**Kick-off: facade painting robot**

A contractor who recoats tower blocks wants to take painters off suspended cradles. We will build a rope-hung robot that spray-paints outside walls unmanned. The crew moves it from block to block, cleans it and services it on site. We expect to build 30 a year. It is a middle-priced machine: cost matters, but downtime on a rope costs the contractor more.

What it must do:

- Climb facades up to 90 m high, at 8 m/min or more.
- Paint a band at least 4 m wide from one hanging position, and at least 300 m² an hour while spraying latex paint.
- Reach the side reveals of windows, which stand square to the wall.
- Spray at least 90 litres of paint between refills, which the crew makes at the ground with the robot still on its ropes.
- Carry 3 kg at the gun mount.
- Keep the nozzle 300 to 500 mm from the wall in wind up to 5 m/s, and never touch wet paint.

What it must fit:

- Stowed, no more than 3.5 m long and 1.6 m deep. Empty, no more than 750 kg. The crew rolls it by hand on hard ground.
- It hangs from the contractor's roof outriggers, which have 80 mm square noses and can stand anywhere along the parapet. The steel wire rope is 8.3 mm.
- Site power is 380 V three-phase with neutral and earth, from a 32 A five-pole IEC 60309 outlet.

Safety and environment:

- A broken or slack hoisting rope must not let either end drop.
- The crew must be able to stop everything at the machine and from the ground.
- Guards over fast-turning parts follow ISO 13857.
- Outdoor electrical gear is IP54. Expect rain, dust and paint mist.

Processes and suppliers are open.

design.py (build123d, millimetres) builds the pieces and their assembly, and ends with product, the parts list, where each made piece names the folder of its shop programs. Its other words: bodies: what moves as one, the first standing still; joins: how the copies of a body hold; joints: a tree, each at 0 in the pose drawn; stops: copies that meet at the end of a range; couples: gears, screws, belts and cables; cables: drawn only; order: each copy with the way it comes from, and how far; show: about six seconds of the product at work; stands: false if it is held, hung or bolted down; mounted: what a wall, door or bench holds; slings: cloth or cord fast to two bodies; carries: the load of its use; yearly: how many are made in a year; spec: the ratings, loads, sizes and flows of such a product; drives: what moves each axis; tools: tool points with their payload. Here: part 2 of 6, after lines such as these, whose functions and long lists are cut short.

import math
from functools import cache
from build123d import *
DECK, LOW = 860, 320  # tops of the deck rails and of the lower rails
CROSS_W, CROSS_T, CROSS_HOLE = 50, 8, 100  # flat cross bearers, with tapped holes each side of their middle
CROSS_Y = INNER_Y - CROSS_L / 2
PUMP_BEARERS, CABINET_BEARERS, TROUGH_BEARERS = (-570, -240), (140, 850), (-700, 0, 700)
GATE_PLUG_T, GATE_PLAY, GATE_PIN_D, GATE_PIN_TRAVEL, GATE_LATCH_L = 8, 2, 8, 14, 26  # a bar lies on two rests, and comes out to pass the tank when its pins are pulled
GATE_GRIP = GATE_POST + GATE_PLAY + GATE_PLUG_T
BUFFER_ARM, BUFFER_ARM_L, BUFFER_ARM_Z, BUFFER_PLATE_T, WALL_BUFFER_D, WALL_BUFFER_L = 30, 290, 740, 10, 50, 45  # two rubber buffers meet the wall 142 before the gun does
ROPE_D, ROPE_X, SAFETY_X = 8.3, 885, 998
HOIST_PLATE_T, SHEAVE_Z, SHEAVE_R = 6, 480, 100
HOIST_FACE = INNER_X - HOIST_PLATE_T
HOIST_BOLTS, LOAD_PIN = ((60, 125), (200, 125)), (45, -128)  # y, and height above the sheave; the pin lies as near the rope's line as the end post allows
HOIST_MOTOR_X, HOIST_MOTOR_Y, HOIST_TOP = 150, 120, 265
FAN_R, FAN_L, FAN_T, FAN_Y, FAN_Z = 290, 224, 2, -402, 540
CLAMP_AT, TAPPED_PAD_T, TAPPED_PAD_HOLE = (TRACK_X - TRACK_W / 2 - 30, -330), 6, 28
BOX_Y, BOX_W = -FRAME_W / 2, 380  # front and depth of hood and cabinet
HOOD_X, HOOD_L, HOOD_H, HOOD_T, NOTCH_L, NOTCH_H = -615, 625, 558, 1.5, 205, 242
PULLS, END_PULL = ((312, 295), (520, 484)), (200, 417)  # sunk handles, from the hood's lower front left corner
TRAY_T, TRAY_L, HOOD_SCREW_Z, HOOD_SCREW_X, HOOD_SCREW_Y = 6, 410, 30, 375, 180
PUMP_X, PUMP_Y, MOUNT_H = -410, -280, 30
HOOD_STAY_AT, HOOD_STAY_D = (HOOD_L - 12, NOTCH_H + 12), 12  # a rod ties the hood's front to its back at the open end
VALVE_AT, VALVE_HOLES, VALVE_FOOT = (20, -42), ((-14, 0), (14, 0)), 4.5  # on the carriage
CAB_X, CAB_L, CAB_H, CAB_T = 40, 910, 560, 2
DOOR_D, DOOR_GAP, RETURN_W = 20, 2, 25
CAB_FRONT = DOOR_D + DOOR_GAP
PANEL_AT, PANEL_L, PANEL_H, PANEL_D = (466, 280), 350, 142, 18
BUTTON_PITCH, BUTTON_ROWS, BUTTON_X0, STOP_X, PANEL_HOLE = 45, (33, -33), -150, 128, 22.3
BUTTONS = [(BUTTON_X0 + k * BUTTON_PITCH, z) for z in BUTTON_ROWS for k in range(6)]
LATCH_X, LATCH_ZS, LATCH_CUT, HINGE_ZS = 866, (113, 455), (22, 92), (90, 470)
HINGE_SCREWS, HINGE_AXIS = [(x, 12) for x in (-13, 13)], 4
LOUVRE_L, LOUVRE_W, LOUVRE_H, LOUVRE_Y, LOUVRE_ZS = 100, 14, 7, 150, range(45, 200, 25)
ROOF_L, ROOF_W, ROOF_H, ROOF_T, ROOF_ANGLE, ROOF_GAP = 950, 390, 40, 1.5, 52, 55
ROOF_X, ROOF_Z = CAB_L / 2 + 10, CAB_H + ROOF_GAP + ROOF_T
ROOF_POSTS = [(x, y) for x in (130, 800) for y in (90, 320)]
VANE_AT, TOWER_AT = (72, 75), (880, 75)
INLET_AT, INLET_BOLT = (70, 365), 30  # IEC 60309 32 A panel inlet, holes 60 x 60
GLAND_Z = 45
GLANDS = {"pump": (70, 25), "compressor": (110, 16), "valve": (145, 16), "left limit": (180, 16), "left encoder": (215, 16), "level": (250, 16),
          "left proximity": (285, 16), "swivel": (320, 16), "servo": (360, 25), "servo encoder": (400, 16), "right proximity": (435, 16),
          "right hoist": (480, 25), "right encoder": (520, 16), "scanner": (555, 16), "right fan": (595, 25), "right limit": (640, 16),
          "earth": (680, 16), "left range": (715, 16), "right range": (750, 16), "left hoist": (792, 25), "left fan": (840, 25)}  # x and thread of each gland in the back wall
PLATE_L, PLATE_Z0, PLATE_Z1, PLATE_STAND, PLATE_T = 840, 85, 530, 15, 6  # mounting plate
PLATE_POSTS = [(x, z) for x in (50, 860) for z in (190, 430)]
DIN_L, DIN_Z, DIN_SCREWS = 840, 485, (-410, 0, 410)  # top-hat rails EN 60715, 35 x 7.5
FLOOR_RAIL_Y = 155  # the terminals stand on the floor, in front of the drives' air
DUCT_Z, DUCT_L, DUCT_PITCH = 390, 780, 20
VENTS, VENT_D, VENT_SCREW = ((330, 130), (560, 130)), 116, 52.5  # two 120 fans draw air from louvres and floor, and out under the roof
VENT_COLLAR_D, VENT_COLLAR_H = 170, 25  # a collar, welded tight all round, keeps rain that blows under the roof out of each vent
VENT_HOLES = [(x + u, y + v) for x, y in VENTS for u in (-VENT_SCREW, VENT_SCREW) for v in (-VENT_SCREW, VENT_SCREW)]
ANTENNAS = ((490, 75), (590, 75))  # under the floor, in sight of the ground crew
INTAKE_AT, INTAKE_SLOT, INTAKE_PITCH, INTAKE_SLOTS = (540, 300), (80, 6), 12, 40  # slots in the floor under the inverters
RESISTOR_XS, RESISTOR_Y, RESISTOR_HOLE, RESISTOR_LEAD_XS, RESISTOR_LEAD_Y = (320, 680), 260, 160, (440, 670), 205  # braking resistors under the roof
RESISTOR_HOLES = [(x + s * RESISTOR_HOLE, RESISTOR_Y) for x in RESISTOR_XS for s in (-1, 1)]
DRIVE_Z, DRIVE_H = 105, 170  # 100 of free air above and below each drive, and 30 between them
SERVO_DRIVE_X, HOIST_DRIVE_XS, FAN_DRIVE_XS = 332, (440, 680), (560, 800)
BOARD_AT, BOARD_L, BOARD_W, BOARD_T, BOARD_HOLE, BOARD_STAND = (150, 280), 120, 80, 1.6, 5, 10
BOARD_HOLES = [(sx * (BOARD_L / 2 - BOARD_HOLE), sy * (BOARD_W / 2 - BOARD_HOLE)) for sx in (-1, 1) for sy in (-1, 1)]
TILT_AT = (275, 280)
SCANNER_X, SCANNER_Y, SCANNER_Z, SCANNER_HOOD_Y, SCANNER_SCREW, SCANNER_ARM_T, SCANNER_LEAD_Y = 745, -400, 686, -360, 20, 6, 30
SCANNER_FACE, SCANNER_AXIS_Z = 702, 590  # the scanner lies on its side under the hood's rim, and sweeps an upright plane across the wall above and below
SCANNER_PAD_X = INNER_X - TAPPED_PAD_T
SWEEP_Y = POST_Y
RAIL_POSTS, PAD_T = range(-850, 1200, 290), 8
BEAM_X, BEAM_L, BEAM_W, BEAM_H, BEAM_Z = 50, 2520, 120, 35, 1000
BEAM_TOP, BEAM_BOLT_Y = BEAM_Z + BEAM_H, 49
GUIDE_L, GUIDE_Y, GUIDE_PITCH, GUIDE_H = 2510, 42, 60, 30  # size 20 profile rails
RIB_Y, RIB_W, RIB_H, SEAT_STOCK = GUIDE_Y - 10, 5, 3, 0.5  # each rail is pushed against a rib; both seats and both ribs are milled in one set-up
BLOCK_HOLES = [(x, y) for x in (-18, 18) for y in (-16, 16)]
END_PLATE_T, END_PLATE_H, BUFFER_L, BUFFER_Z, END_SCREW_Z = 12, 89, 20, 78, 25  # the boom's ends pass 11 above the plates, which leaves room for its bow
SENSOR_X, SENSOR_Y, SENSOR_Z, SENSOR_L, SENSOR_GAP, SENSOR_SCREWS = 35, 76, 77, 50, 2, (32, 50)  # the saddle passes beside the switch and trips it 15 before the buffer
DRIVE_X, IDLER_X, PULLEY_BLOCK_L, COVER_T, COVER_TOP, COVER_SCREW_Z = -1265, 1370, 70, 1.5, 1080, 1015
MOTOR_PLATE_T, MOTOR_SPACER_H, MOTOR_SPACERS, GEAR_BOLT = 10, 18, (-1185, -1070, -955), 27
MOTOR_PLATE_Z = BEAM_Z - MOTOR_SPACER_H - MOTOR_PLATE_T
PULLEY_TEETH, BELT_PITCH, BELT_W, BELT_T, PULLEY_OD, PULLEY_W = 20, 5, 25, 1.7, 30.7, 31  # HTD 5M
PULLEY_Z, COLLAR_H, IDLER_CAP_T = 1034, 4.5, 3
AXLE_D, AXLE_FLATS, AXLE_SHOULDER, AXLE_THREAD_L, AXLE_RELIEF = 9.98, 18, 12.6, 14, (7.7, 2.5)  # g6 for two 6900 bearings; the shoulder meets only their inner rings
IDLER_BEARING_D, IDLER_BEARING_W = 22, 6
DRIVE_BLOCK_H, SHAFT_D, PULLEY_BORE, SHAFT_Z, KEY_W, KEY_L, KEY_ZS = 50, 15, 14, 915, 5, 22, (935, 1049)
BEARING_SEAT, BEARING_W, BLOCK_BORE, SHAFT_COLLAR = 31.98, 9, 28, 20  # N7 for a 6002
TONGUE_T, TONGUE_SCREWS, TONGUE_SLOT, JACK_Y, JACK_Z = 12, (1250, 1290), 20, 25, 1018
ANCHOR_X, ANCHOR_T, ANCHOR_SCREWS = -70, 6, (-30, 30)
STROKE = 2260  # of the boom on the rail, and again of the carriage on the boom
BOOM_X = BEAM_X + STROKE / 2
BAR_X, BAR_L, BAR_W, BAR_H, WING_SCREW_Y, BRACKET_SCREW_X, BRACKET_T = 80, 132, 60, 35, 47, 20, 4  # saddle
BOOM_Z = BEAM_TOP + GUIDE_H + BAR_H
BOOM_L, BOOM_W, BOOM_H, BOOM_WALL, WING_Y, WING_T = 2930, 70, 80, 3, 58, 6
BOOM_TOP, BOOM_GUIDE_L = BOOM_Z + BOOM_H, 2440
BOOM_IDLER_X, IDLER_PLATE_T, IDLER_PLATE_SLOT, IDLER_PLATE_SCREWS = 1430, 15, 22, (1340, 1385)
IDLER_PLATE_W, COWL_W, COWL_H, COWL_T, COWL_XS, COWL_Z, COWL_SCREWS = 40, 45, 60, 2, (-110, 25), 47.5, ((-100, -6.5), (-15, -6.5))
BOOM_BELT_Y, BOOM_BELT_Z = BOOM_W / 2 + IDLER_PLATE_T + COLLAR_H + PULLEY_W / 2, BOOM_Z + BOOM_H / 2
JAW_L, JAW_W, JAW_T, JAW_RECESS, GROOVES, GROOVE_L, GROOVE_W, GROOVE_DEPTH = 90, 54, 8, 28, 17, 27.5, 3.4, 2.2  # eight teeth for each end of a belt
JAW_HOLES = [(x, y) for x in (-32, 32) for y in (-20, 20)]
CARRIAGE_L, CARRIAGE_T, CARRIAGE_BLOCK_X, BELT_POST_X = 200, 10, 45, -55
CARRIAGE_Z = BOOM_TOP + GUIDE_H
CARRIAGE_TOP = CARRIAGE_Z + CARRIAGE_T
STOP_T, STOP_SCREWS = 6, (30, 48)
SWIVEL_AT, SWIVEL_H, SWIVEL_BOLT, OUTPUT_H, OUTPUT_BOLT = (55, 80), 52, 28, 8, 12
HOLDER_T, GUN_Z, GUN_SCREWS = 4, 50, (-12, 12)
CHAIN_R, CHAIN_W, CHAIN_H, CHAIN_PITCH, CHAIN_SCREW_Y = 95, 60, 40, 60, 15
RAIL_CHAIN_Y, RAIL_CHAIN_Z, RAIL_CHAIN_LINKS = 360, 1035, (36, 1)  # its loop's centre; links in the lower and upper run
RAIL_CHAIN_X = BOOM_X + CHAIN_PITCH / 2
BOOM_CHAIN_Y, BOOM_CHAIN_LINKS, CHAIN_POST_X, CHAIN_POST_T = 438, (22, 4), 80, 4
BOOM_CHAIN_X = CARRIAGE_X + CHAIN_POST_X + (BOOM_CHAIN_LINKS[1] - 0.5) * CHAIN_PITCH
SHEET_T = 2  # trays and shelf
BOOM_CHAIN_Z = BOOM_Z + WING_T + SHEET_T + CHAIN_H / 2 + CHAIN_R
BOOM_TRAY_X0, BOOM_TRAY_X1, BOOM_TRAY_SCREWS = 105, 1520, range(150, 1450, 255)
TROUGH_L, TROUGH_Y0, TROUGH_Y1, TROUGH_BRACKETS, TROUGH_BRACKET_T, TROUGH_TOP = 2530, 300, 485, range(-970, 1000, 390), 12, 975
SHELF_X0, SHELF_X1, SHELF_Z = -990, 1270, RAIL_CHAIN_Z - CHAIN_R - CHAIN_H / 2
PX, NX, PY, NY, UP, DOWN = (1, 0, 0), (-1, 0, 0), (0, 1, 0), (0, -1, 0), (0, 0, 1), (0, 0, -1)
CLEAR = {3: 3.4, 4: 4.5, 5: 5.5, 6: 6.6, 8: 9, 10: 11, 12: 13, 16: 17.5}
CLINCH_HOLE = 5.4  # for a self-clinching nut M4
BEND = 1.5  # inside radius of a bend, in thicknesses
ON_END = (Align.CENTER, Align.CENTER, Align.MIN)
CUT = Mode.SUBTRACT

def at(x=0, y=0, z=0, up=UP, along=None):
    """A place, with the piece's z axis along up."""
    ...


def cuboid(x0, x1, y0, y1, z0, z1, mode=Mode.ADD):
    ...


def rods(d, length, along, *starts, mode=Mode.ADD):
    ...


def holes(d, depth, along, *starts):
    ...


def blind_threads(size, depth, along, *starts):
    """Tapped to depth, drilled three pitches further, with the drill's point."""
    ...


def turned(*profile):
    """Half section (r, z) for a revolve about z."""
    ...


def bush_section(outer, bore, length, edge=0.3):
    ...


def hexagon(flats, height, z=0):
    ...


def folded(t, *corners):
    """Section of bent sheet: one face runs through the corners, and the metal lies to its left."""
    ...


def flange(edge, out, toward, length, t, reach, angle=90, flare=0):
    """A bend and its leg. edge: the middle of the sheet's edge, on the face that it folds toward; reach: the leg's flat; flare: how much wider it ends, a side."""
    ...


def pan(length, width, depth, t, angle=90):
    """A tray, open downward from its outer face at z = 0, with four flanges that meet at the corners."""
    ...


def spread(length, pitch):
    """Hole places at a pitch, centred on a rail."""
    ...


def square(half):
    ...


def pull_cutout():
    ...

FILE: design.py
def make_hood_front():
    """Front and top."""
    with BuildPart() as hood:
        extrude(Plane.YZ * folded(HOOD_T, (BOX_W, HOOD_H), (0, HOOD_H), (0, 0)), HOOD_L, dir=PX)
        cuboid(HOOD_L - NOTCH_L, HOOD_L, 0, HOOD_T, 0, NOTCH_H, CUT)
        for x, z in PULLS:
            extrude(at(x, 0, z, NY) * pull_cutout(), HOOD_T, dir=PY, mode=CUT)
        holes(CLEAR[6], HOOD_T, PY, *((x, 0, z) for x, z in ((HOOD_SCREW_X, HOOD_SCREW_Z), HOOD_STAY_AT)))
    return hood.part


def make_hood_back():
    """Left end and back."""
    high = HOOD_H - HOOD_T
    with BuildPart() as hood:
        extrude(folded(HOOD_T, (HOOD_L, BOX_W), (0, BOX_W), (0, HOOD_T)), high, dir=UP)
        fillet(hood.edges().filter_by(Axis.X).group_by(Axis.Y)[0].sort_by(Axis.Z)[-1], BEND * HOOD_T)
        cuboid(HOOD_L - NOTCH_L, HOOD_L, BOX_W - HOOD_T, BOX_W, 0, NOTCH_H, CUT)  # hoses and cables pass here
        extrude(at(0, *END_PULL, NX) * pull_cutout(), HOOD_T, dir=PX, mode=CUT)
        holes(CLEAR[6], HOOD_T, PX, (0, HOOD_SCREW_Y, HOOD_SCREW_Z))
        holes(CLEAR[6], HOOD_T, NY, *((x, BOX_W, z) for x, z in ((HOOD_SCREW_X, HOOD_SCREW_Z), HOOD_STAY_AT)))
    return hood.part


def make_hood_stay():
    length = BOX_W - 2 * HOOD_T
    with BuildPart() as stay:
        rods(HOOD_STAY_D, length, UP, (0, 0, 0))
        blind_threads(6, 10, UP, (0, 0, 0))
        blind_threads(6, 10, DOWN, (0, 0, length))
    return stay.part


# ---------------------------------------------------------------- control cabinet: DC01, welded, then powder coated
def make_cabinet_shell():
    """Back, right wall and its return."""
    y, z = INLET_AT
    with BuildPart() as shell:
        extrude(folded(CAB_T, (CAB_L - RETURN_W, CAB_FRONT), (CAB_L, CAB_FRONT), (CAB_L, BOX_W), (CAB_T, BOX_W)), CAB_H, dir=UP)
        for x, size in GLANDS.values():
            holes(size + 0.3, CAB_T, NY, (x, BOX_W, GLAND_Z))
        holes(CLEAR[6], CAB_T, NY, *((x, BOX_W, z) for x, z in PLATE_POSTS))
        holes(50, CAB_T, NX, (CAB_L, y, z))
        holes(CLEAR[5], CAB_T, NX, *((CAB_L, y + u, z + v) for u, v in square(INLET_BOLT)))
    return shell.part


def louvre():
    """The hood of one louvre on a wall at x = 0: it stands out toward -x and is open below."""
    y, z = LOUVRE_L / 2, LOUVRE_W / 2
    a, b, c, d, e, f = (0, -y, -z), (0, y, -z), (0, y, z), (0, -y, z), (-LOUVRE_H, LOUVRE_H - y, -z), (-LOUVRE_H, y - LOUVRE_H, -z)
    return Solid(Shell([Face(Wire.make_polygon(p)) for p in ((a, b, c, d), (a, e, f, b), (d, c, f, e), (a, d, e), (b, f, c))]))


def make_louvre_wall():
    with BuildPart() as wall:
        extrude(folded(CAB_T, (0, BOX_W), (0, CAB_FRONT), (RETURN_W, CAB_FRONT)), CAB_H, dir=UP)
        with Locations(*((0, LOUVRE_Y, z) for z in LOUVRE_ZS)):
            add(louvre())
        with Locations(*((CAB_T, LOUVRE_Y, z) for z in LOUVRE_ZS)):
            add(louvre(), mode=CUT)
        holes(CLINCH_HOLE, CAB_T, PX, *((0, CAB_FRONT + v, z + u) for z in HINGE_ZS for u, v in HINGE_SCREWS))
    return wall.part


def cabinet_lid():
    """Floor or top, outer face at z = 0: it lies between the walls, and its lip between their returns."""
    t, front = CAB_T, CAB_FRONT + (BEND + 1) * CAB_T
    with BuildSketch() as plan:
        with Locations((t, front)):
            Rectangle(CAB_L - 2 * t, BOX_W - t - front, align=Align.MIN)
        chamfer(plan.vertices().group_by(Axis.Y)[-1], 3)
    return plan.sketch, (CAB_L / 2, front), CAB_L - 2 * RETURN_W, RETURN_W - (BEND + 1) * t


def make_cabinet_floor():
    plan, edge, lip, reach = cabinet_lid()
    with BuildPart() as floor:
        extrude(plan, CAB_T)
        flange((*edge, CAB_T), NY, UP, lip, CAB_T, reach)
        holes(CLEAR[8], CAB_T, UP, *((x - CAB_X, -CROSS_Y + s * CROSS_HOLE - BOX_Y, 0) for x in CABINET_BEARERS for s in (-1, 1)))
        with BuildSketch():
            with Locations(INTAKE_AT), GridLocations(INTAKE_PITCH, 1, INTAKE_SLOTS, 1):
                SlotOverall(*INTAKE_SLOT, rotation=90)
        extrude(amount=CAB_T, mode=CUT)
        holes(CLINCH_HOLE, CAB_T, UP, *((CAB_L / 2 + x, FLOOR_RAIL_Y, 0) for x in DIN_SCREWS[::2]))
        holes(16.3, CAB_T, UP, *((x, y, 0) for x, y in ANTENNAS))
    return floor.part


def make_cabinet_top():
    plan, edge, lip, reach = cabinet_lid()
    with BuildPart() as top:
        extrude(plan, -CAB_T)
        flange((*edge, -CAB_T), NY, DOWN, lip, CAB_T, reach)
        holes(CLEAR[6], CAB_T, DOWN, *((x, y, 0) for x, y in ROOF_POSTS))
        holes(16.3, CAB_T, DOWN, (*VANE_AT, 0), (*TOWER_AT, 0))
        holes(VENT_D, CAB_T, DOWN, *((x, y, 0) for x, y in VENTS))
        holes(CLEAR[4], CAB_T, DOWN, *((x, y, 0) for x, y in VENT_HOLES))
        holes(CLINCH_HOLE, CAB_T, DOWN, *((x, y, 0) for x, y in RESISTOR_HOLES))
        holes(12, CAB_T, DOWN, *((x, RESISTOR_LEAD_Y, 0) for x in RESISTOR_LEAD_XS))
    return top.part


def make_vent_collar():
    with BuildPart() as collar:
        with BuildSketch():
            Circle(VENT_COLLAR_D / 2)
            Circle(VENT_COLLAR_D / 2 - CAB_T, mode=CUT)
        extrude(amount=VENT_COLLAR_H)
    return collar.part


def make_door():
    """Outer face at z = 0, origin in its middle; y is up."""
    with BuildPart() as door:
        pan(CAB_L, CAB_H - 2 * DOOR_GAP, DOOR_D, CAB_T)
        with BuildSketch():
            with Locations((PANEL_AT[0] - CAB_L / 2, PANEL_AT[1] - CAB_H / 2)):
                RectangleRounded(PANEL_L - 2 * CAB_T, PANEL_H - 2 * CAB_T, 3)
            with Locations(*((LATCH_X - CAB_L / 2, z - CAB_H / 2) for z in LATCH_ZS)):
                RectangleRounded(*LATCH_CUT, 3)
        extrude(amount=-CAB_T, mode=CUT)
        holes(CLINCH_HOLE, CAB_T, PX, *((-CAB_L / 2, z + u - CAB_H / 2, v - CAB_FRONT) for z in HINGE_ZS for u, v in HINGE_SCREWS))
    return door.part


def make_button_panel():
    """Its back at z = 0; the flanges reach the door."""
    with BuildPart() as panel:
        pan(PANEL_L, PANEL_H, PANEL_D, CAB_T)
        holes(PANEL_HOLE, CAB_T, DOWN, *((x, -z, 0) for x, z in BUTTONS), (STOP_X, 0, 0))
    return panel.part


def make_roof():
    local = lambda x, y: (x - ROOF_X, y - BOX_W / 2, 0)
    with BuildPart() as roof:
        pan(ROOF_L, ROOF_W, ROOF_H, ROOF_T, ROOF_ANGLE)
        holes(CLEAR[6], ROOF_T, DOWN, *(local(*p) for p in ROOF_POSTS))
        holes(16.3, ROOF_T, DOWN, local(*VANE_AT), local(*TOWER_AT))
    return roof.part


def make_mounting_plate():
    """Front face at y = 0, in the cabinet's x and z."""
    with BuildPart() as plate:
        with BuildSketch(Plane.XZ):
            with Locations((CAB_L / 2, (PLATE_Z0 + PLATE_Z1) / 2)):
                RectangleRounded(PLATE_L, PLATE_Z1 - PLATE_Z0, 5)
        extrude(amount=-PLATE_T)
        holes(CLEAR[6], PLATE_T, PY, *((x, 0, z) for x, z in PLATE_POSTS))
        holes(4, PLATE_T, PY, *((x, 0, z) for x, z in DIN_HOLES + DUCT_HOLES + DRIVE_HOLES + TILT_HOLES))
        holes(3, PLATE_T, PY, *((BOARD_AT[0] + x, 0, BOARD_AT[1] + z) for x, z in BOARD_HOLES))
    return plate.part


DIN_HOLES = [(CAB_L / 2 + x, DIN_Z) for x in DIN_SCREWS]
DUCT_HOLES = [(CAB_L / 2 + s * (DUCT_L / 2 - 8), DUCT_Z) for s in (-1, 1)]
DRIVE_HOLES = [(x, DRIVE_Z + z) for x in (SERVO_DRIVE_X, *HOIST_DRIVE_XS, *FAN_DRIVE_XS) for z in (-7, DRIVE_H + 7)]
TILT_HOLES = [(TILT_AT[0], TILT_AT[1] + s * 36) for s in (-1, 1)]


def make_interface_board():
    with BuildPart() as board:
        with BuildSketch():
            Rectangle(BOARD_L, BOARD_W)
            with Locations(*BOARD_HOLES):
                Circle(1.6, mode=CUT)
        extrude(amount=BOARD_T)
    return board.part


def make_scanner_arm():
    """Origin on its pad, level with the fan rail."""
    high, t = SCANNER_Z - FAN_Z, SCANNER_ARM_T
    with BuildPart() as arm:
        extrude(Plane.XZ * folded(t, (0, -40), (0, high + t), (SCANNER_X - SCANNER_PAD_X - 60, high + t)), 22, both=True)
        holes(CLEAR[5], t, NX, *((0, 0, s * TAPPED_PAD_HOLE) for s in (-1, 1)))
        holes(CLEAR[5], t, UP, *((SCANNER_X - SCANNER_PAD_X + s * SCANNER_SCREW, 0, high) for s in (-1, 1)))
    return arm.part


def make_scanner_hood():
    with BuildPart() as hood:
        pan(110, 150, 62, HOOD_T, 76)
        holes(CLEAR[5], HOOD_T, DOWN, *((s * SCANNER_SCREW, SCANNER_Y - SCANNER_HOOD_Y, 0) for s in (-1, 1)))
        holes(12, HOOD_T, DOWN, (0, SCANNER_LEAD_Y, 0))
    return hood.part


def make_scanner_bracket():
    """Origin under the hood's top, between its screws."""
    t, x, z = BRACKET_T, SCANNER_FACE - SCANNER_X, SCANNER_AXIS_Z - SCANNER_Z + HOOD_T
    with BuildPart() as bracket:
        extrude(Plane.XZ * folded(t, (SCANNER_SCREW + 12, 0), (x, 0), (x, z - SCANNER_SCREW - 10)), 22, both=True)
        holes(5, t, DOWN, *((s * SCANNER_SCREW, 0, 0) for s in (-1, 1)))
        holes(CLEAR[5], t, PX, *((x, 0, z + s * SCANNER_SCREW) for s in (-1, 1)))
    return bracket.part


# ---------------------------------------------------------------- fixed rail
def beam_section(stock=0):
    """Outline and voids (y, z): solid lands under the guides and in the middle. stock: what the extrusion has to spare on seats and ribs."""
    half, seat = BEAM_W / 2, BEAM_H + stock
    right = [(half - 2, 0), (half, 2), (half, BEAM_H - 2), (half - 2 - stock, seat), (RIB_Y + stock, seat), (RIB_Y + stock, BEAM_H + RIB_H), (RIB_Y - RIB_W, BEAM_H + RIB_H), (RIB_Y - RIB_W, BEAM_H)]
    return right + [(-y, z) for y, z in right[::-1]], [[(s * 8, 5), (s * 36, 5), (s * 36, BEAM_H - 5), (s * 8, BEAM_H - 5)] for s in (-1, 1)]


def extruded(outline, voids):
    with BuildSketch(Plane.YZ) as section:
        Polygon(*outline, align=None)
        for void in voids:
            Polygon(*void, align=None, mode=CUT)
    return section.sketch


def make_rail_beam():
    sides = (-BEAM_BOLT_Y, BEAM_BOLT_Y)
    with BuildPart() as beam:
        extrude(extruded(*beam_section()), BEAM_L / 2, both=True)
        blind_threads(5, 13, DOWN, *((x, s * GUIDE_Y, BEAM_H) for x in spread(GUIDE_L, GUIDE_PITCH) for s in (-1, 1)))
        holes(CLEAR[8], BEAM_H, UP, *((x - BEAM_X, 0, 0) for x in RAIL_POSTS))
        blind_threads(6, 15, UP, *((x - BEAM_X, y, 0) for x in (*MOTOR_SPACERS, *TONGUE_SCREWS) for y in sides), *((ANCHOR_X + x - BEAM_X, BEAM_BOLT_Y, 0) for x in ANCHOR_SCREWS))
        blind_threads(6, 15, PX, *((-BEAM_L / 2, y, END_SCREW_Z) for y in sides))
        blind_threads(6, 15, NX, *((BEAM_L / 2, y, END_SCREW_Z) for y in sides))
    return beam.part


def make_rail_end_plate():
    with BuildPart() as plate:
        with BuildSketch(Plane.YZ) as outline:
            Rectangle(BEAM_W, END_PLATE_H, align=(Align.CENTER, Align.MIN))
            fillet(outline.vertices().group_by(Axis.Y)[-1], 6)
            with Locations((0, PULLEY_Z + PULLEY_W / 2 - BEAM_Z)):  # the belt's window
                RectangleRounded(46, BELT_W + 8, 4, mode=CUT)
        extrude(amount=END_PLATE_T / 2, both=True)
        holes(CLEAR[6], END_PLATE_T, PX, *((-END_PLATE_T / 2, s * BEAM_BOLT_Y, END_SCREW_Z) for s in (-1, 1)))
        holes(6, END_PLATE_T, PX, (-END_PLATE_T / 2, 0, BUFFER_Z))
        holes(5, END_PLATE_T, PX, *((-END_PLATE_T / 2, y, SENSOR_Z) for y in SENSOR_SCREWS))
    return plate.part


def make_sensor_bracket():
    """Origin on the end plate's inner face, level with the switch."""
    t = BRACKET_T
    with BuildPart() as bracket:
        extrude(folded(t, (SENSOR_X + 15, SENSOR_Y + t), (0, SENSOR_Y + t), (0, SENSOR_SCREWS[0] - 10)), 12, both=True)
        holes(12.5, t, PY, (SENSOR_X, SENSOR_Y, 0))
        holes(CLEAR[5], t, PX, *((0, y, 0) for y in SENSOR_SCREWS))
    return bracket.part


def make_motor_plate():
    """Origin on the drive shaft."""
    x0, x1 = -50, MOTOR_SPACERS[-1] - DRIVE_X + 20
    with BuildPart() as plate:
        with BuildSketch():
            with Locations(((x0 + x1) / 2, 0)):
                RectangleRounded(x1 - x0, BEAM_W + 6, 8)
            Circle(BLOCK_BORE / 2 + 0.5, mode=CUT)
        extrude(amount=MOTOR_PLATE_T)
        holes(CLEAR[6], MOTOR_PLATE_T, UP, *((x, y, 0) for x, y in square(GEAR_BOLT)), *((x - DRIVE_X, s * BEAM_BOLT_Y, 0) for x in MOTOR_SPACERS for s in (-1, 1)))
    return plate.part


def make_motor_spacer():
    with BuildPart() as spacer:
        revolve(bush_section(20, CLEAR[6], MOTOR_SPACER_H, 0.5), Axis.Z)
    return spacer.part


def make_drive_block():
    """Carries the drive shaft's 6002 bearing; origin at the middle of its top."""
    side = COVER_SCREW_Z - MOTOR_PLATE_Z - MOTOR_PLATE_T - DRIVE_BLOCK_H
    with BuildPart() as block:
        cuboid(-PULLEY_BLOCK_L / 2, PULLEY_BLOCK_L / 2, -BEAM_W / 2, BEAM_W / 2, -DRIVE_BLOCK_H, 0)
        holes(BLOCK_BORE, DRIVE_BLOCK_H, DOWN, (0, 0, 0))
        holes(BEARING_SEAT, BEARING_W, DOWN, (0, 0, 0))
        chamfer(block.edges().filter_by(GeomType.CIRCLE).group_by(Axis.Z)[-1], 0.4)
        holes(CLEAR[6], DRIVE_BLOCK_H, DOWN, *((x, y, 0) for x, y in square(GEAR_BOLT)))
        blind_threads(5, 11, PY, (0, -BEAM_W / 2, side))
        blind_threads(5, 11, NY, (0, BEAM_W / 2, side))
    return block.part


def make_drive_shaft():
    """Origin under the collar, which rests on the bearing."""
    seat = MOTOR_PLATE_Z + MOTOR_PLATE_T + DRIVE_BLOCK_H
    low, collar, top = SHAFT_Z - seat, PULLEY_Z - seat, PULLEY_Z + PULLEY_W - 1 - seat
    r, slip, b = SHAFT_D / 2, SHAFT_D / 2 - 0.02, PULLEY_BORE / 2 - 0.01
    with BuildPart() as shaft:
        revolve(turned((0, low), (slip - 0.5, low), (slip, low + 0.5), (slip, -12), (r + 0.005, -11), (r + 0.005, 0), (SHAFT_COLLAR / 2, 0), (SHAFT_COLLAR / 2, collar), (b, collar), (b, top - 0.5), (b - 0.5, top), (0, top)), Axis.Z)
        for z, floor in zip(KEY_ZS, (SHAFT_D / 2 - 3, PULLEY_BORE / 2 - 3)):  # keyseats DIN 6885
            with BuildSketch(Plane((floor, 0, z - seat), x_dir=UP, z_dir=PX)):
                SlotOverall(KEY_L, KEY_W)
            extrude(amount=5, mode=CUT)
        blind_threads(4, 11, DOWN, (0, 0, top))
    return shaft.part


def make_idler_block():
    """Slides under the beam's end on its slots; two jack screws push it out to tension the belt. Origin on the idler's axis, under the beam."""
    top, half, tongue = PULLEY_Z - COLLAR_H - BEAM_Z, PULLEY_BLOCK_L / 2, TONGUE_SCREWS[0] - IDLER_X - 20
    with BuildPart() as block:
        cuboid(tongue, half, -BEAM_W / 2, BEAM_W / 2, -TONGUE_T, 0)
        cuboid(-half, half, -BEAM_W / 2, BEAM_W / 2, 0, top)
        with BuildSketch():
            with Locations(*((x - IDLER_X, s * BEAM_BOLT_Y) for x in TONGUE_SCREWS for s in (-1, 1))):
                SlotOverall(TONGUE_SLOT, CLEAR[6])
        extrude(amount=-TONGUE_T, mode=CUT)
        blind_threads(10, AXLE_THREAD_L + 3, DOWN, (0, 0, top))
        holes(CLEAR[8], PULLEY_BLOCK_L - 20, NX, *((half, s * JACK_Y, JACK_Z - BEAM_Z) for s in (-1, 1)))
        holes(8, PULLEY_BLOCK_L, NX, *((half, s * JACK_Y, JACK_Z - BEAM_Z) for s in (-1, 1)))
        blind_threads(5, 11, PY, (0, -BEAM_W / 2, COVER_SCREW_Z - BEAM_Z))
        blind_threads(5, 11, NY, (0, BEAM_W / 2, COVER_SCREW_Z - BEAM_Z))
    return block.part


def make_pulley_cover():
    """Top at z = 0; the end flap is at -x."""
    t, half, deep = COVER_T, PULLEY_BLOCK_L / 2, COVER_TOP - COVER_SCREW_Z
    flat = BEAM_W / 2 - BEND * t
    with BuildPart() as cover:
        cuboid(-half, half + 5, -flat, flat, -t, 0)
        for out in (PY, NY):
            flange((2.5, out[1] * flat, -t), out, DOWN, 2 * half + 5, t, deep + 22)
        flange((-half, 0, -t), NX, DOWN, 2 * flat, t, 44)
        holes(CLEAR[5], t, PY, (0, BEAM_W / 2, -deep), (0, -BEAM_W / 2 - t, -deep))
    return cover.part


def make_idler_axle():
    """Off the hexagon bar, quenched and tempered as sold; origin under its flange."""
    r, neck, relief, top = AXLE_D / 2, AXLE_RELIEF[0] / 2, AXLE_RELIEF[1], COLLAR_H + PULLEY_W - 0.5
    with BuildPart() as axle:
        add(hexagon(AXLE_FLATS, COLLAR_H - 1))
        revolve(turned((0, -AXLE_THREAD_L), (4, -AXLE_THREAD_L), (5, 1 - AXLE_THREAD_L), (5, -relief), (neck, -relief), (neck, 0), (AXLE_SHOULDER / 2, 0), (AXLE_SHOULDER / 2, COLLAR_H),
                       (r, COLLAR_H), (r, top - 0.5), (r - 0.5, top), (0, top)), Axis.Z)
        blind_threads(5, 11, DOWN, (0, 0, top))
    return axle.part


def make_idler_cap():
    with BuildPart() as cap:
        revolve(bush_section(AXLE_SHOULDER, CLEAR[5], IDLER_CAP_T, 0.2), Axis.Z)
    return cap.part


def make_idler_spacer():
    with BuildPart() as spacer:
        revolve(bush_section(AXLE_SHOULDER, 10.1, PULLEY_W - 2 * IDLER_BEARING_W, 0.2), Axis.Z)
    return spacer.part


def make_belt_anchor():
    """Holds the lower run of the boom's belt to the fixed rail; origin under the middle of the beam."""
    t, back, top = ANCHOR_T, 122, BOOM_BELT_Z - PULLEY_OD / 2 - BELT_T - BEAM_Z
    with BuildPart() as anchor:
        extrude(Plane.YZ * folded(t, (BEAM_BOLT_Y - 12, -t), (back, -t), (back, top), (BOOM_BELT_Y - JAW_W / 2 - 2, top)), JAW_L / 2, both=True)
        holes(CLEAR[6], t, DOWN, *((x, BEAM_BOLT_Y, 0) for x in ANCHOR_SCREWS))
        holes(5, t, DOWN, *((x, BOOM_BELT_Y + y, top) for x, y in JAW_HOLES))
    return anchor.part


def jaw_blank():
    """A recess for the belt in the face at z = 0, with grooves that take its teeth."""
    with BuildPart() as jaw:
        cuboid(-JAW_L / 2, JAW_L / 2, -JAW_W / 2, JAW_W / 2, -JAW_T, 0)
        cuboid(-JAW_L / 2, JAW_L / 2, -JAW_RECESS / 2, JAW_RECESS / 2, -BELT_T, 0, CUT)
        with BuildSketch(Plane.XY.offset(-BELT_T)):
            with GridLocations(BELT_PITCH, 1, GROOVES, 1):
                SlotOverall(GROOVE_L, GROOVE_W, rotation=90)
        extrude(amount=-GROOVE_DEPTH, mode=CUT)
    return jaw.part


def make_anchor_jaw():
    with BuildPart() as jaw:
        add(jaw_blank())
        holes(CLEAR[5], JAW_T, DOWN, *((x, y, 0) for x, y in JAW_HOLES))
    return jaw.part


def make_carriage_jaw():
    with BuildPart() as jaw:
        add(jaw_blank())
        holes(5, JAW_T, DOWN, *((x, y, 0) for x, y in JAW_HOLES))
    return jaw.part


def make_saddle_jaw():
    """Open on one side, for it passes just above the beam."""
    with BuildPart() as jaw:
        add(jaw_blank())
        cuboid(-JAW_L / 2, JAW_L / 2, -JAW_W / 2, -BELT_W / 2, -JAW_T, 0, CUT)
        holes(5, JAW_T, DOWN, *((x, y, 0) for x, y in JAW_HOLES if y > 0))
    return jaw.part


def make_drip_tray():
    with BuildPart() as tray:
        extrude(Plane.YZ * folded(SHEET_T, (TROUGH_Y0, 16), (TROUGH_Y0, 0), (TROUGH_Y1, 0), (TROUGH_Y1, 16)), TROUGH_L / 2, both=True)
        holes(CLEAR[8], SHEET_T, UP, *((x, CROSS_Y + CROSS_HOLE, 0) for x in TROUGH_BEARERS))
        holes(CLEAR[5], SHEET_T, UP, *((x, RAIL_CHAIN_Y + s * 30, 0) for x in TROUGH_BRACKETS for s in (-1, 1)))
    return tray.part

def make_trough_bracket():
    seat, top, gap = SHELF_Z - SHEET_T - DECK - SHEET_T, TROUGH_TOP - DECK - SHEET_T, CHAIN_W / 2 + 3
    with BuildPart() as bracket:
        with BuildSketch(Plane.YZ):
            Rectangle(2 * gap + 28, top, align=(Align.CENTER, Align.MIN))
            with Locations((0, seat)):
                Rectangle(2 * gap, top, align=(Align.CENTER, Align.MIN), mode=CUT)
        extrude(amount=TROUGH_BRACKET_T / 2, both=True)
        blind_threads(5, 11, UP, (0, -30, 0), (0, 30, 0))
        blind_threads(5, 11, DOWN, (0, 0, seat), (0, -gap - 7, top))
    return bracket.part


RAIL_CHAIN_END = RAIL_CHAIN_X - (RAIL_CHAIN_LINKS[0] - 0.5) * CHAIN_PITCH
BOOM_CHAIN_END = BOOM_CHAIN_X - (BOOM_CHAIN_LINKS[0] - 0.5) * CHAIN_PITCH


def make_chain_shelf():
    with BuildPart() as shelf:
        cuboid(SHELF_X0, SHELF_X1, -CHAIN_W / 2 - 2, CHAIN_W / 2 + 2, -SHEET_T, 0)
        holes(CLEAR[5], SHEET_T, DOWN, *((x, 0, 0) for x in TROUGH_BRACKETS))
        holes(CLEAR[5], SHEET_T, DOWN, *((RAIL_CHAIN_END, s * CHAIN_SCREW_Y, 0) for s in (-1, 1)))
    return shelf.part


def make_chain_guide():
    with BuildPart() as guide:
        cuboid(TROUGH_BRACKETS[0] - 15, TROUGH_BRACKETS[-1] + 15, -8, 8, 0, 6)
        holes(CLEAR[5], 6, UP, *((x, 0, 0) for x in TROUGH_BRACKETS))
    return guide.part


# ---------------------------------------------------------------- boom; origin at the middle of its underside
def make_saddle_bar():
    seats = [(x, s * GUIDE_Y + y, 0) for s in (-1, 1) for x, y in BLOCK_HOLES]
    with BuildPart() as bar:
        cuboid(-BAR_W / 2, BAR_W / 2, -BAR_L / 2, BAR_L / 2, -BAR_H, 0)
        holes(CLEAR[5], BAR_H, DOWN, *seats)
        holes(9.5, 10, DOWN, *seats)
        blind_threads(8, 18, DOWN, (0, -WING_SCREW_Y, 0), (0, WING_SCREW_Y, 0))
    return bar.part


SADDLE_FACE = -PULLEY_OD / 2 - BELT_T  # the back of the rail belt's front run


def make_saddle_bracket():
    t, low = BRACKET_T, PULLEY_Z + 2 - BOOM_Z
    with BuildPart() as bracket:
        extrude(Plane.YZ * folded(t, (SADDLE_FACE, low), (SADDLE_FACE, 0), (-WING_Y, 0)), BAR_X / 2, both=True)
        holes(CLEAR[6], t, DOWN, *((s * BRACKET_SCREW_X, -WING_SCREW_Y, 0) for s in (-1, 1)))
        holes(CLEAR[5], t, NY, *((x, SADDLE_FACE, PULLEY_Z + PULLEY_W / 2 + y - BOOM_Z) for x, y in JAW_HOLES if y > 0))
    return bracket.part


def boom_section():
    """A box with wings for the saddle and the tray, and lands for the guide and the idler plates."""
    half, w = BOOM_W / 2, BOOM_WALL
    right = [(WING_Y, 0), (WING_Y, WING_T), (half, WING_T), (half, BOOM_H - 2), (half - 2, BOOM_H)]
    void = [(w - half, w + 1), (half - w, w + 1), (half - w, 28), (half - 10, 31), (half - 10, 49), (half - w, 52), (half - w, BOOM_H - w),
            (12, BOOM_H - w), (8, BOOM_H - 10), (-8, BOOM_H - 10), (-12, BOOM_H - w), (w - half, BOOM_H - w)]
    return right + [(-y, z) for y, z in right[::-1]], [void]


STOP_FACE = STROKE / 2 + CARRIAGE_L / 2 + BUFFER_L


def make_boom():
    with BuildPart() as boom:
        extrude(extruded(*boom_section()), BOOM_L / 2, both=True)
        holes(5, 10, DOWN, *((x, 0, BOOM_H) for x in spread(BOOM_GUIDE_L, GUIDE_PITCH)))
        holes(6, 10, DOWN, *((s * (STOP_FACE + x), 0, BOOM_H) for s in (-1, 1) for x in STOP_SCREWS))
        holes(8, 10, NY, *((s * x, BOOM_W / 2, BOOM_H / 2) for s in (-1, 1) for x in IDLER_PLATE_SCREWS))
        holes(CLEAR[8], WING_T, UP, *((sx * BAR_X, sy * WING_SCREW_Y, 0) for sx, sy in square(1)))
        holes(CLEAR[6], WING_T, UP, *((s * BRACKET_SCREW_X, -WING_SCREW_Y, 0) for s in (-1, 1)))
        holes(5, WING_T, UP, *((x, -WING_SCREW_Y, 0) for x in BOOM_TRAY_SCREWS))
    return boom.part


def make_idler_plate():
    """Origin on the idler's axis; the slots set the belt's tension."""
    x0 = IDLER_PLATE_SCREWS[0] - BOOM_IDLER_X - 22
    with BuildPart() as plate:
        cuboid(x0, 22, -IDLER_PLATE_W / 2, IDLER_PLATE_W / 2, -IDLER_PLATE_T, 0)
        with BuildSketch():
            with Locations(*((x - BOOM_IDLER_X, 0) for x in IDLER_PLATE_SCREWS)):
                SlotOverall(IDLER_PLATE_SLOT, CLEAR[8])
        extrude(amount=-IDLER_PLATE_T, mode=CUT)
        holes(10, IDLER_PLATE_T, DOWN, (0, 0, 0))
        for s in (-1, 1):  # on both edges, so that it serves at either end
            blind_threads(4, 8, (0, -s, 0), *((x, s * IDLER_PLATE_W / 2, z) for x, z in COWL_SCREWS))
    return plate.part


def make_idler_cowl():
    """A length of channel over the nips of a boom idler; origin in its back, on the idler's axis."""
    half = COWL_W / 2
    with BuildPart() as cowl:
        cuboid(*COWL_XS, -half, half, 0, COWL_H)
        cuboid(*COWL_XS, COWL_T - half, half - COWL_T, COWL_T, COWL_H, CUT)
        holes(CLEAR[4], COWL_W, PY, *((x, -half, COWL_Z - z) for x, z in COWL_SCREWS))
    return cowl.part


def make_carriage_stop():
    high = CARRIAGE_Z + CARRIAGE_T / 2 - BOOM_TOP
    with BuildPart() as stop:
        extrude(Plane.XZ * folded(STOP_T, (0, high + 12), (0, 0), (STOP_SCREWS[-1] + 12, 0)), 20, both=True)
        holes(6, STOP_T, PX, (0, 0, high))
        holes(CLEAR[6], STOP_T, UP, *((x, 0, 0) for x in STOP_SCREWS))
    return stop.part


def make_chain_arm():
    y = RAIL_CHAIN_Y - SWEEP_Y
    with BuildPart() as arm:
        with BuildSketch():
            Polygon((-32, -BOOM_W / 2 - 1), (-32, -70), (-18, -130), (-18, y - 32), (18, y - 32), (18, -130), (32, -70), (32, -BOOM_W / 2 - 1), align=None)
        extrude(amount=BRACKET_T)
        holes(CLEAR[6], BRACKET_T, UP, *((s * BRACKET_SCREW_X, -WING_SCREW_Y, 0) for s in (-1, 1)))
        holes(CLEAR[5], BRACKET_T, UP, *((0, y + s * CHAIN_SCREW_Y, 0) for s in (-1, 1)))
    return arm.part


def make_boom_tray():
    y = BOOM_CHAIN_Y - SWEEP_Y
    front = y - CHAIN_W / 2 - 8
    with BuildPart() as tray:
        extrude(Plane.YZ.offset(BOOM_TRAY_X0) * folded(SHEET_T, (front, 15), (front, 0), (-BOOM_W / 2 - 1, 0)), BOOM_TRAY_X1 - BOOM_TRAY_X0, dir=PX)
        holes(CLEAR[5], SHEET_T, UP, *((x, -WING_SCREW_Y, 0) for x in BOOM_TRAY_SCREWS))
        holes(CLEAR[5], SHEET_T, UP, *((BOOM_CHAIN_END - BOOM_X, y + s * CHAIN_SCREW_Y, 0) for s in (-1, 1)))
    return tray.part


# ---------------------------------------------------------------- gun carriage
CHAIN_POST_SCREWS = [(CHAIN_POST_X + s * 10, -50) for s in (-1, 1)]
BELT_POST_H = CARRIAGE_Z - BOOM_BELT_Z - PULLEY_OD / 2 - BELT_T


def make_carriage_plate():
    with BuildPart() as plate:
        with BuildSketch():
            with Locations((0, 27)):
                RectangleRounded(CARRIAGE_L, 186, 10)
        extrude(amount=CARRIAGE_T)
        holes(CLEAR[5], CARRIAGE_T, UP, *((s * CARRIAGE_BLOCK_X + x, y, 0) for s in (-1, 1) for x, y in BLOCK_HOLES), *((BELT_POST_X + x, BOOM_BELT_Y + y, 0) for x, y in JAW_HOLES))
        holes(5, CARRIAGE_T, UP, *((SWIVEL_AT[0] + x, SWIVEL_AT[1] + y, 0) for x, y in square(SWIVEL_BOLT)), *((x, y, 0) for x, y in CHAIN_POST_SCREWS))
        holes(4, CARRIAGE_T, UP, *((VALVE_AT[0] + x, VALVE_AT[1] + y, 0) for x, y in VALVE_HOLES))
    return plate.part


def make_belt_post():
    with BuildPart() as post:
        cuboid(-JAW_L / 2, JAW_L / 2, -25, 25, -BELT_POST_H, 0)
        holes(CLEAR[5], BELT_POST_H, DOWN, *((x, y, 0) for x, y in JAW_HOLES))
    return post.part


def make_chain_post():
    t, y, top = CHAIN_POST_T, BOOM_CHAIN_Y - SWEEP_Y, BOOM_CHAIN_Z + CHAIN_R - CHAIN_H / 2 - CARRIAGE_TOP
    with BuildPart() as post:
        extrude(Plane.YZ * folded(t, (y + 24, top), (y - 42, top), (y - 42, 0), (-40, 0)), 20, both=True)
        holes(CLEAR[5], t, DOWN, *((0, y + s * CHAIN_SCREW_Y, top) for s in (-1, 1)))
        holes(CLEAR[5], t, UP, *((x - CHAIN_POST_X, v, 0) for x, v in CHAIN_POST_SCREWS))
    return post.part


def make_gun_holder():
    t = HOLDER_T
    with BuildPart() as holder:
        extrude(Plane.XZ * folded(t, (-24, 0), (32, 0), (32, GUN_Z + 14)), 24, both=True)
        holes(CLEAR[4], t, UP, *((x, y, 0) for x, y in square(OUTPUT_BOLT)))
        holes(CLEAR[6], t, NX, *((32, y, GUN_Z) for y in GUN_SCREWS))
    return holder.part


# ---------------------------------------------------------------- standard parts
HEX_FLATS = {5: 8, 6: 10, 8: 13, 10: 16, 12: 18, 16: 24}


def socket(flats, top, depth):
    add(hexagon(flats, depth, top - depth), mode=CUT)


@cache
def make_cap_screw(d, length):  # ISO 4762
    head, key = {3: (5.5, 2.5), 4: (7, 3), 5: (8.5, 4), 6: (10, 5), 8: (13, 6)}[d]
    with BuildPart() as screw:
        revolve(turned((0, -length), (d / 2, -length), (d / 2, 0), (head / 2, 0), (head / 2, 0.9 * d), (0.45 * head, d), (0, d)), Axis.Z)
        socket(key, d, 0.55 * d)
    return screw.part


@cache
def make_button_screw(d, length):  # ISO 7380
    head, key = {3: (5.7, 2), 4: (7.6, 2.5), 5: (9.5, 3), 6: (10.5, 4), 8: (14, 5)}[d]
    high = 0.55 * d
    with BuildPart() as screw:
        revolve(turned((0, -length), (d / 2, -length), (d / 2, 0), (head / 2, 0), (head / 2, 0.15 * high), (0.42 * head, 0.55 * high), (0.62 * key, high), (0, high)), Axis.Z)
        socket(key, high, 0.6 * high)
    return screw.part


@cache
def make_hex_bolt(d, length):  # ISO 4017
    with BuildPart() as bolt:
        add(hexagon(HEX_FLATS[d], {8: 5.3, 10: 6.4, 12: 7.5, 16: 10}[d]))
        rods(d, length, DOWN, (0, 0, 0))
    return bolt.part


@cache
def make_lock_nut(d):  # ISO 7040
    body, high = {5: (4.7, 6.2), 6: (5.2, 7), 8: (6.8, 9.2), 10: (8.4, 11.4), 12: (10.8, 14.4), 16: (14.8, 19.6)}[d]
    with BuildPart() as nut:
        add(hexagon(HEX_FLATS[d], body))
        rods(0.9 * HEX_FLATS[d], high, UP, (0, 0, 0))
        holes(d, high, UP, (0, 0, 0))
    return nut.part


def make_thin_nut():  # ISO 4035
    with BuildPart() as nut:
        add(hexagon(HEX_FLATS[12], 6))
        holes(12, 6, UP, (0, 0, 0))
    return nut.part


@cache
def make_clinch_nut():
    with BuildPart() as nut:
        revolve(turned((2, -0.9), (CLINCH_HOLE / 2, -0.9), (CLINCH_HOLE / 2, 0), (3.95, 0), (3.95, 2), (2, 2)), Axis.Z)
    return nut.part


@cache
def make_weld_stud():  # ISO 13918 PT
    with BuildPart() as stud:
        revolve(turned((0, 0), (3.75, 0), (3.75, 1), (2.7, 1), (2.7, 2), (3, 2), (3, 12), (0, 12)), Axis.Z)
    return stud.part


LUG_L, LUG_Z = 26.5, 2.8  # the mouth of the sleeve, from the ring's middle


@cache
def make_ring_terminal():
    with BuildPart() as lug:
        rods(12, 1, UP, (0, 0, 0))
        cuboid(0, 15, -2.4, 2.4, 0, 1)
        rods(6.7, LUG_L - 13, PX, (13, 0, LUG_Z))
        holes(6.4, 1, UP, (0, 0, 0))
    return lug.part


def make_tapping_screw():
    with BuildPart() as screw:
        revolve(turned((0, -9.5), (0.4, -9.5), (2.1, -6.1), (2.1, 0), (4, 0), (4, 2), (2.6, 3.5), (0, 3.5)), Axis.Z)
        cuboid(-2, 2, -0.4, 0.4, 1.8, 3.5, CUT)
        cuboid(-0.4, 0.4, -2, 2, 1.8, 3.5, CUT)
    return screw.part


@cache
def make_standoff(d, flats, length):
    with BuildPart() as standoff:
        add(hexagon(flats, length))
        holes(d, length, UP, (0, 0, 0))
    return standoff.part


def make_board_standoff():
    with BuildPart() as standoff:
        add(hexagon(5.5, BOARD_STAND))
        rods(3, 6, DOWN, (0, 0, 0))
        holes(3, 6, DOWN, (0, 0, BOARD_STAND))
    return standoff.part


@cache
def make_ring(outer, bore, width):  # washers and the rings of ball bearings
    with BuildPart() as ring:
        rods(outer, width, UP, (0, 0, 0))
        holes(bore, width, UP, (0, 0, 0))
    return ring.part


def make_key():  # DIN 6885 A
    with BuildPart() as key:
        with BuildSketch(Plane((0, 0, 0), x_dir=UP, z_dir=PX)):
            SlotOverall(KEY_L, KEY_W)
        extrude(amount=KEY_W)
    return key.part


def make_eye_bolt():  # DIN 580; for the ground crew's tag lines, not for lifting
    with BuildPart() as bolt:
        rods(8, 13, DOWN, (0, 0, 0))
        Cone(10, 7, 6, align=ON_END)
        with Locations(at(0, 0, 18, PX)):
            Torus(14, 4)
    return bolt.part


@cache
def make_gland(size, bore):
    flats, high = size + 4, 12 + size * 0.8
    with BuildPart() as gland:
        rods(size, 9, DOWN, (0, 0, 0))
        add([hexagon(flats, 4), hexagon(flats, 0.45 * high, 7)])
        revolve(turned((0, 0), (size / 2, 0), (size / 2, 7), (flats / 2 - 0.2, 7), (flats / 2 - 0.2, 0.85 * high), (bore / 2 + 2, high), (0, high)), Axis.Z)
        holes(bore, high + 9, UP, (0, 0, -9))
    return gland.part


def make_support_grip():
    """A gland with a long thread, and a mesh sleeve that carries the hanging cable."""
    with BuildPart() as grip:
        add(make_gland(32, 23))
        rods(32, 15, DOWN, (0, 0, 0))
        rods(25, 190, UP, (0, 0, 0))
        holes(23, 205, UP, (0, 0, -15))
    return grip.part


@cache
def make_gland_nut(size):
    with BuildPart() as nut:
        add(hexagon(size + 5, 5))
        holes(size, 5, UP, (0, 0, 0))
    return nut.part


def make_grommet(hole, bore, wall):
    r, b = hole / 2, bore / 2
    with BuildPart() as grommet:
        revolve(turned((b, 2), (r + 2, 2), (r + 3, 0), (r, 0), (r, -wall), (r + 1, -wall), (r - 0.5, -wall - 3), (b, -wall - 3)), Axis.Z)
    return grommet.part


def make_buffer():
    with BuildPart() as buffer:
        revolve(turned((0, -10), (3, -10), (3, 0), (10, 0), (10, BUFFER_L - 2), (8, BUFFER_L), (0, BUFFER_L)), Axis.Z)
    return buffer.part


def make_wall_buffer():
    r = WALL_BUFFER_D / 2
    with BuildPart() as buffer:
        revolve(turned((0, -25), (5, -25), (5, 0), (r, 0), (r, WALL_BUFFER_L), (0, WALL_BUFFER_L)), Axis.Z)
        fillet(buffer.edges().filter_by(GeomType.CIRCLE).group_by(Axis.Z)[-1], 15)
    return buffer.part


def make_lid_bumper():
    with BuildPart() as bumper:
        rods(20, 2 * HINGE_AXIS, UP, (0, 0, 0))
        fillet(bumper.edges().group_by(Axis.Z)[-1], 2.5)
    return bumper.part


def make_gate_latch():
    """The barrel of a spring pin; origin on the post."""
    with BuildPart() as barrel:
        rods(20, GATE_LATCH_L, UP, (0, 0, 0))
        holes(GATE_PIN_D + 0.1, GATE_LATCH_L, UP, (0, 0, 0))
        holes(13, GATE_PIN_TRAVEL + 3, UP, (0, 0, 3))
    return barrel.part


def make_gate_pin():
    with BuildPart() as pin:
        rods(GATE_PIN_D, GATE_GRIP + GATE_LATCH_L + 4, DOWN, (0, 0, GATE_LATCH_L + 2))
        chamfer(pin.edges().group_by(Axis.Z)[0], 1.5)
        rods(12, 3, UP, (0, 0, 3))
        rods(14, 10, UP, (0, 0, GATE_LATCH_L + 1))
    return pin.part


def make_wing_nut():  # DIN 315 M6
    with BuildPart() as nut:
        Cone(6, 4.8, 7.8, align=ON_END)
        with BuildSketch(Plane.XZ):
            Polygon((4, 2.8), (11.5, 7.2), (15, 13.8), (10.2, 15.6), (4, 7.8), align=None)
            mirror(about=Plane.YZ)
        extrude(amount=1.2, both=True)
        holes(6, 16, UP, (0, 0, 0))
    return nut.part


CLIP_R, CLIP_HOLE = 13.8, 21  # outside of the band, and from the cable to the stud


def make_cable_clip():
    """Its legs lie on z = 0, with the stud at the origin; the cable runs along y."""
    with BuildPart() as clip:
        cuboid(-CLIP_HOLE, 8, -7.5, 7.5, 0, 2)
        rods(2 * CLIP_R - 0.4, 15, PY, (-CLIP_HOLE, -7.5, CLIP_R))
        holes(22, 15, PY, (-CLIP_HOLE, -7.5, CLIP_R))
        holes(6.4, 2, UP, (0, 0, 0))
    return clip.part


def make_rubber_mount():
    with BuildPart() as mount:
        revolve(turned((0, -18), (4, -18), (4, 0), (20, 0), (20, 3), (18, MOUNT_H / 2), (20, MOUNT_H - 3), (20, MOUNT_H), (4, MOUNT_H), (4, MOUNT_H + 18), (0, MOUNT_H + 18)), Axis.Z)
    return mount.part


def make_hinge_leaf():
    """The leaf with the pin; the axis is x, just above the face that it lies on."""
    with BuildPart() as leaf:
        cuboid(-20, 20, 4.3, 20, 0, 2)
        for s in (-1, 1):
            cuboid(s * 7.2, s * 20, 0, 5, 0, 2)
        rods(7.9, 12.8, PX, (-20, 0, HINGE_AXIS), (7.2, 0, HINGE_AXIS))
        rods(4, 40, PX, (-20, 0, HINGE_AXIS))
        holes(CLEAR[4], 2, UP, *((x, y, 0) for x, y in HINGE_SCREWS))
    return leaf.part


def make_hinge_flap():
    with BuildPart() as flap:
        cuboid(-20, 20, -20, -4.3, 0, 2)
        cuboid(-7, 7, -5, 0, 0, 2)
        rods(7.9, 14, PX, (-7, 0, HINGE_AXIS))
        holes(4.2, 14, PX, (-7, 0, HINGE_AXIS))
        holes(CLEAR[4], 2, UP, *((x, -y, 0) for x, y in HINGE_SCREWS))
    return flap.part


CASTOR_D = 125  # wheel diameter
CASTOR_W = 37  # tread width
CASTOR_H = 155  # total height, floor to plate top
CASTOR_PL = 100  # plate length
CASTOR_PW = 85  # plate width
CASTOR_PT = 3  # plate thickness
CASTOR_HX = 80  # bolt holes apart, along the plate's length
CASTOR_HY = 60  # bolt holes apart, along its width
CASTOR_HOLE = 9  # bolt hole
CASTOR_OFF = 38  # axle behind the swivel axis
CASTOR_HUB = 44  # hub length, between the fork's legs
CASTOR_AXLE = 10  # axle bolt
CASTOR_T = 3  # fork sheet thickness
CASTOR_RACE = 64  # diameter of the swivel bearing
CASTOR_RH = 11  # height of the swivel bearing


def make_castor_plate():
    with BuildPart() as plate:
        with Locations((0, 0, -CASTOR_PT / 2)):
            Box(CASTOR_PL, CASTOR_PW, CASTOR_PT)
        fillet(plate.edges().filter_by(Axis.Z), 2.5 * CASTOR_PT)
        with GridLocations(CASTOR_HX, CASTOR_HY, 2, 2):
            Hole(CASTOR_HOLE / 2)
        with Locations((0, 0, -CASTOR_PT)):  # upper ball race
            Cone(0.36 * CASTOR_RACE, 0.46 * CASTOR_RACE, 0.45 * CASTOR_RH, rotation=(180, 0, 0), align=(Align.CENTER, Align.CENTER, Align.MIN))
        floor = CASTOR_PT + CASTOR_RH + CASTOR_T
        rods(CASTOR_AXLE + 2, floor + 0.2, DOWN, (0, 0, 0))  # king pin, riveted under the fork
        with Locations((0, 0, -floor - 0.2)):
            Cone(0.8 * CASTOR_AXLE + 1, 0.6 * CASTOR_AXLE, 0.3 * CASTOR_AXLE, rotation=(180, 0, 0), align=(Align.CENTER, Align.CENTER, Align.MIN))
    return plate.part


def make_castor_fork():
    top, axle = -CASTOR_PT - CASTOR_RH, CASTOR_D / 2 - CASTOR_H
    with BuildPart() as fork:
        with BuildSketch(Plane.YZ):  # bent sheet: a crown and two legs
            with Locations((0, top - CASTOR_H)):
                RectangleRounded(CASTOR_HUB + 2 * CASTOR_T, 2 * CASTOR_H, 2.5 * CASTOR_T)
                RectangleRounded(CASTOR_HUB, 2 * CASTOR_H - 2 * CASTOR_T, 1.5 * CASTOR_T, mode=Mode.SUBTRACT)
        extrude(amount=2 * CASTOR_D, both=True)
        with BuildSketch(Plane.XZ):  # outline from the side
            with Locations((-CASTOR_OFF, axle)):
                Circle(1.3 * CASTOR_AXLE)
            with Locations((0, top - CASTOR_RH / 2)):
                Rectangle(CASTOR_RACE, CASTOR_RH)
            with Locations((-CASTOR_OFF - 0.2 * CASTOR_D, axle + 0.49 * CASTOR_D + 6)):
                Circle(5)
            make_hull()
        extrude(amount=CASTOR_D, both=True, mode=Mode.INTERSECT)
        with Locations((-CASTOR_RACE / 2 - CASTOR_D, 0, top)):  # the crown is open above the pedal
            Box(2 * CASTOR_D, CASTOR_HUB, 6 * CASTOR_T, mode=Mode.SUBTRACT)
        with Locations((0, 0, top)):  # lower ball race
            Cone(CASTOR_RACE / 2, 0.46 * CASTOR_RACE, 0.5 * CASTOR_RH, align=(Align.CENTER, Align.CENTER, Align.MIN))
        with Locations((0, 0, top)):
            Cylinder(CASTOR_AXLE / 2 + 1.1, 3 * CASTOR_RH, mode=Mode.SUBTRACT)
        with Locations(Location((-CASTOR_OFF, 0, axle), (90, 0, 0))):
            Cylinder(CASTOR_AXLE / 2, CASTOR_HUB + 2 * CASTOR_T + 1.6 * CASTOR_AXLE)
        for side in (-1, 1):  # bolt head and nut
            with BuildSketch(Plane((-CASTOR_OFF, side * (CASTOR_HUB / 2 + CASTOR_T), axle), (1, 0, 0), (0, side, 0))):
                RegularPolygon(0.8 * CASTOR_AXLE, 6, major_radius=False)
            extrude(amount=0.65 * CASTOR_AXLE)
        with Locations(Location((-CASTOR_OFF - 0.2 * CASTOR_D, 0, axle + 0.49 * CASTOR_D + 6), (90, 0, 0))):
            Cylinder(2.5, CASTOR_HUB + 2 * CASTOR_T + 2)  # the pedal's rivet
    return fork.part


def make_castor_wheel():
    with BuildPart() as wheel:
        with Locations(Location((-CASTOR_OFF, 0, CASTOR_D / 2 - CASTOR_H), (90, 0, 0))):
            Cylinder(CASTOR_D / 2, CASTOR_W)
        fillet(wheel.edges().filter_by(GeomType.CIRCLE), 0.16 * CASTOR_W)
        for side in (-1, 1):
            with Locations(Location((-CASTOR_OFF, side * CASTOR_W / 2, CASTOR_D / 2 - CASTOR_H), (90, 0, 0))):
                Cylinder(0.38 * CASTOR_D, 0.06 * CASTOR_W, mode=Mode.SUBTRACT)  # the rim lies in from the tread
                Cylinder(0.33 * CASTOR_D, 0.6 * CASTOR_W, mode=Mode.SUBTRACT)
        with Locations(Location((-CASTOR_OFF, 0, CASTOR_D / 2 - CASTOR_H), (90, 0, 0))):
            Cylinder(0.9 * CASTOR_AXLE + 2, CASTOR_HUB - 0.4)
            Cylinder(CASTOR_AXLE / 2 + 0.1, 2 * CASTOR_HUB, mode=Mode.SUBTRACT)
    return wheel.part


def make_castor_pedal():
    x, z = -CASTOR_OFF - 0.2 * CASTOR_D, 0.99 * CASTOR_D - CASTOR_H + 6  # its rivet in the fork
    tip = -CASTOR_OFF - CASTOR_D / 2 - 22.7
    with BuildPart() as pedal:
        with BuildSketch(Plane.XZ):
            with Locations((x, z)):
                Circle(4)
            with Locations((x - 0.18 * CASTOR_D, z - 2)):
                Circle(1.3)
            make_hull()
        extrude(amount=CASTOR_HUB / 2 - 0.4, both=True)
        with BuildSketch(Plane.XZ):  # tread plate for the foot
            with Locations((x - 0.18 * CASTOR_D, z - 2), (tip, z - 0.1 * CASTOR_D)):
                Circle(1.3)
            make_hull()
        extrude(amount=CASTOR_HUB / 2 - 0.4, both=True)
        with Locations(Location((x, 0, z), (90, 0, 0))):
            Cylinder(2.6, 2 * CASTOR_HUB, mode=Mode.SUBTRACT)
    return pedal.part


# ---------------------------------------------------------------- hoist: origin on its mounting face, level with the sheave and in line with the rope
HOIST_ROPE, PIN_SEAT = HOIST_FACE - ROPE_X, 32


def make_hoist_case():
    with BuildPart() as case:
        with BuildSketch(Plane.YZ):
            with Locations((SHEAVE_R, 5)):
                RectangleRounded(290, 310, 40)
        extrude(amount=62)
        rods(200, 14, PX, (62, SHEAVE_R, 0))
        with BuildSketch(Plane.YZ.offset(76)):  # worm gear case
            with Locations((HOIST_MOTOR_Y, -55)):
                RectangleRounded(150, 150, 18)
        extrude(amount=130)
        for k in range(8):  # cooling fins
            cuboid(206, 220, HOIST_MOTOR_Y - 60, HOIST_MOTOR_Y + 60, -114 + 16 * k, -108 + 16 * k)
        rods(24, 375, UP, (HOIST_ROPE, 0, -175))  # inlet and outlet tubes
        holes(14, 375, UP, (HOIST_ROPE, 0, -175))
        holes(224, 28, PX, (HOIST_ROPE - 14, SHEAVE_R, 0))
        holes(40.2, 110, PX, (2, SHEAVE_R, 0))
        holes(10, 22, PX, *((0, y, z) for y, z in HOIST_BOLTS))
        holes(20.1, PIN_SEAT, PX, (0, *LOAD_PIN))
        holes(16, PIN_SEAT + 22, PX, (0, *LOAD_PIN))
    return case.part
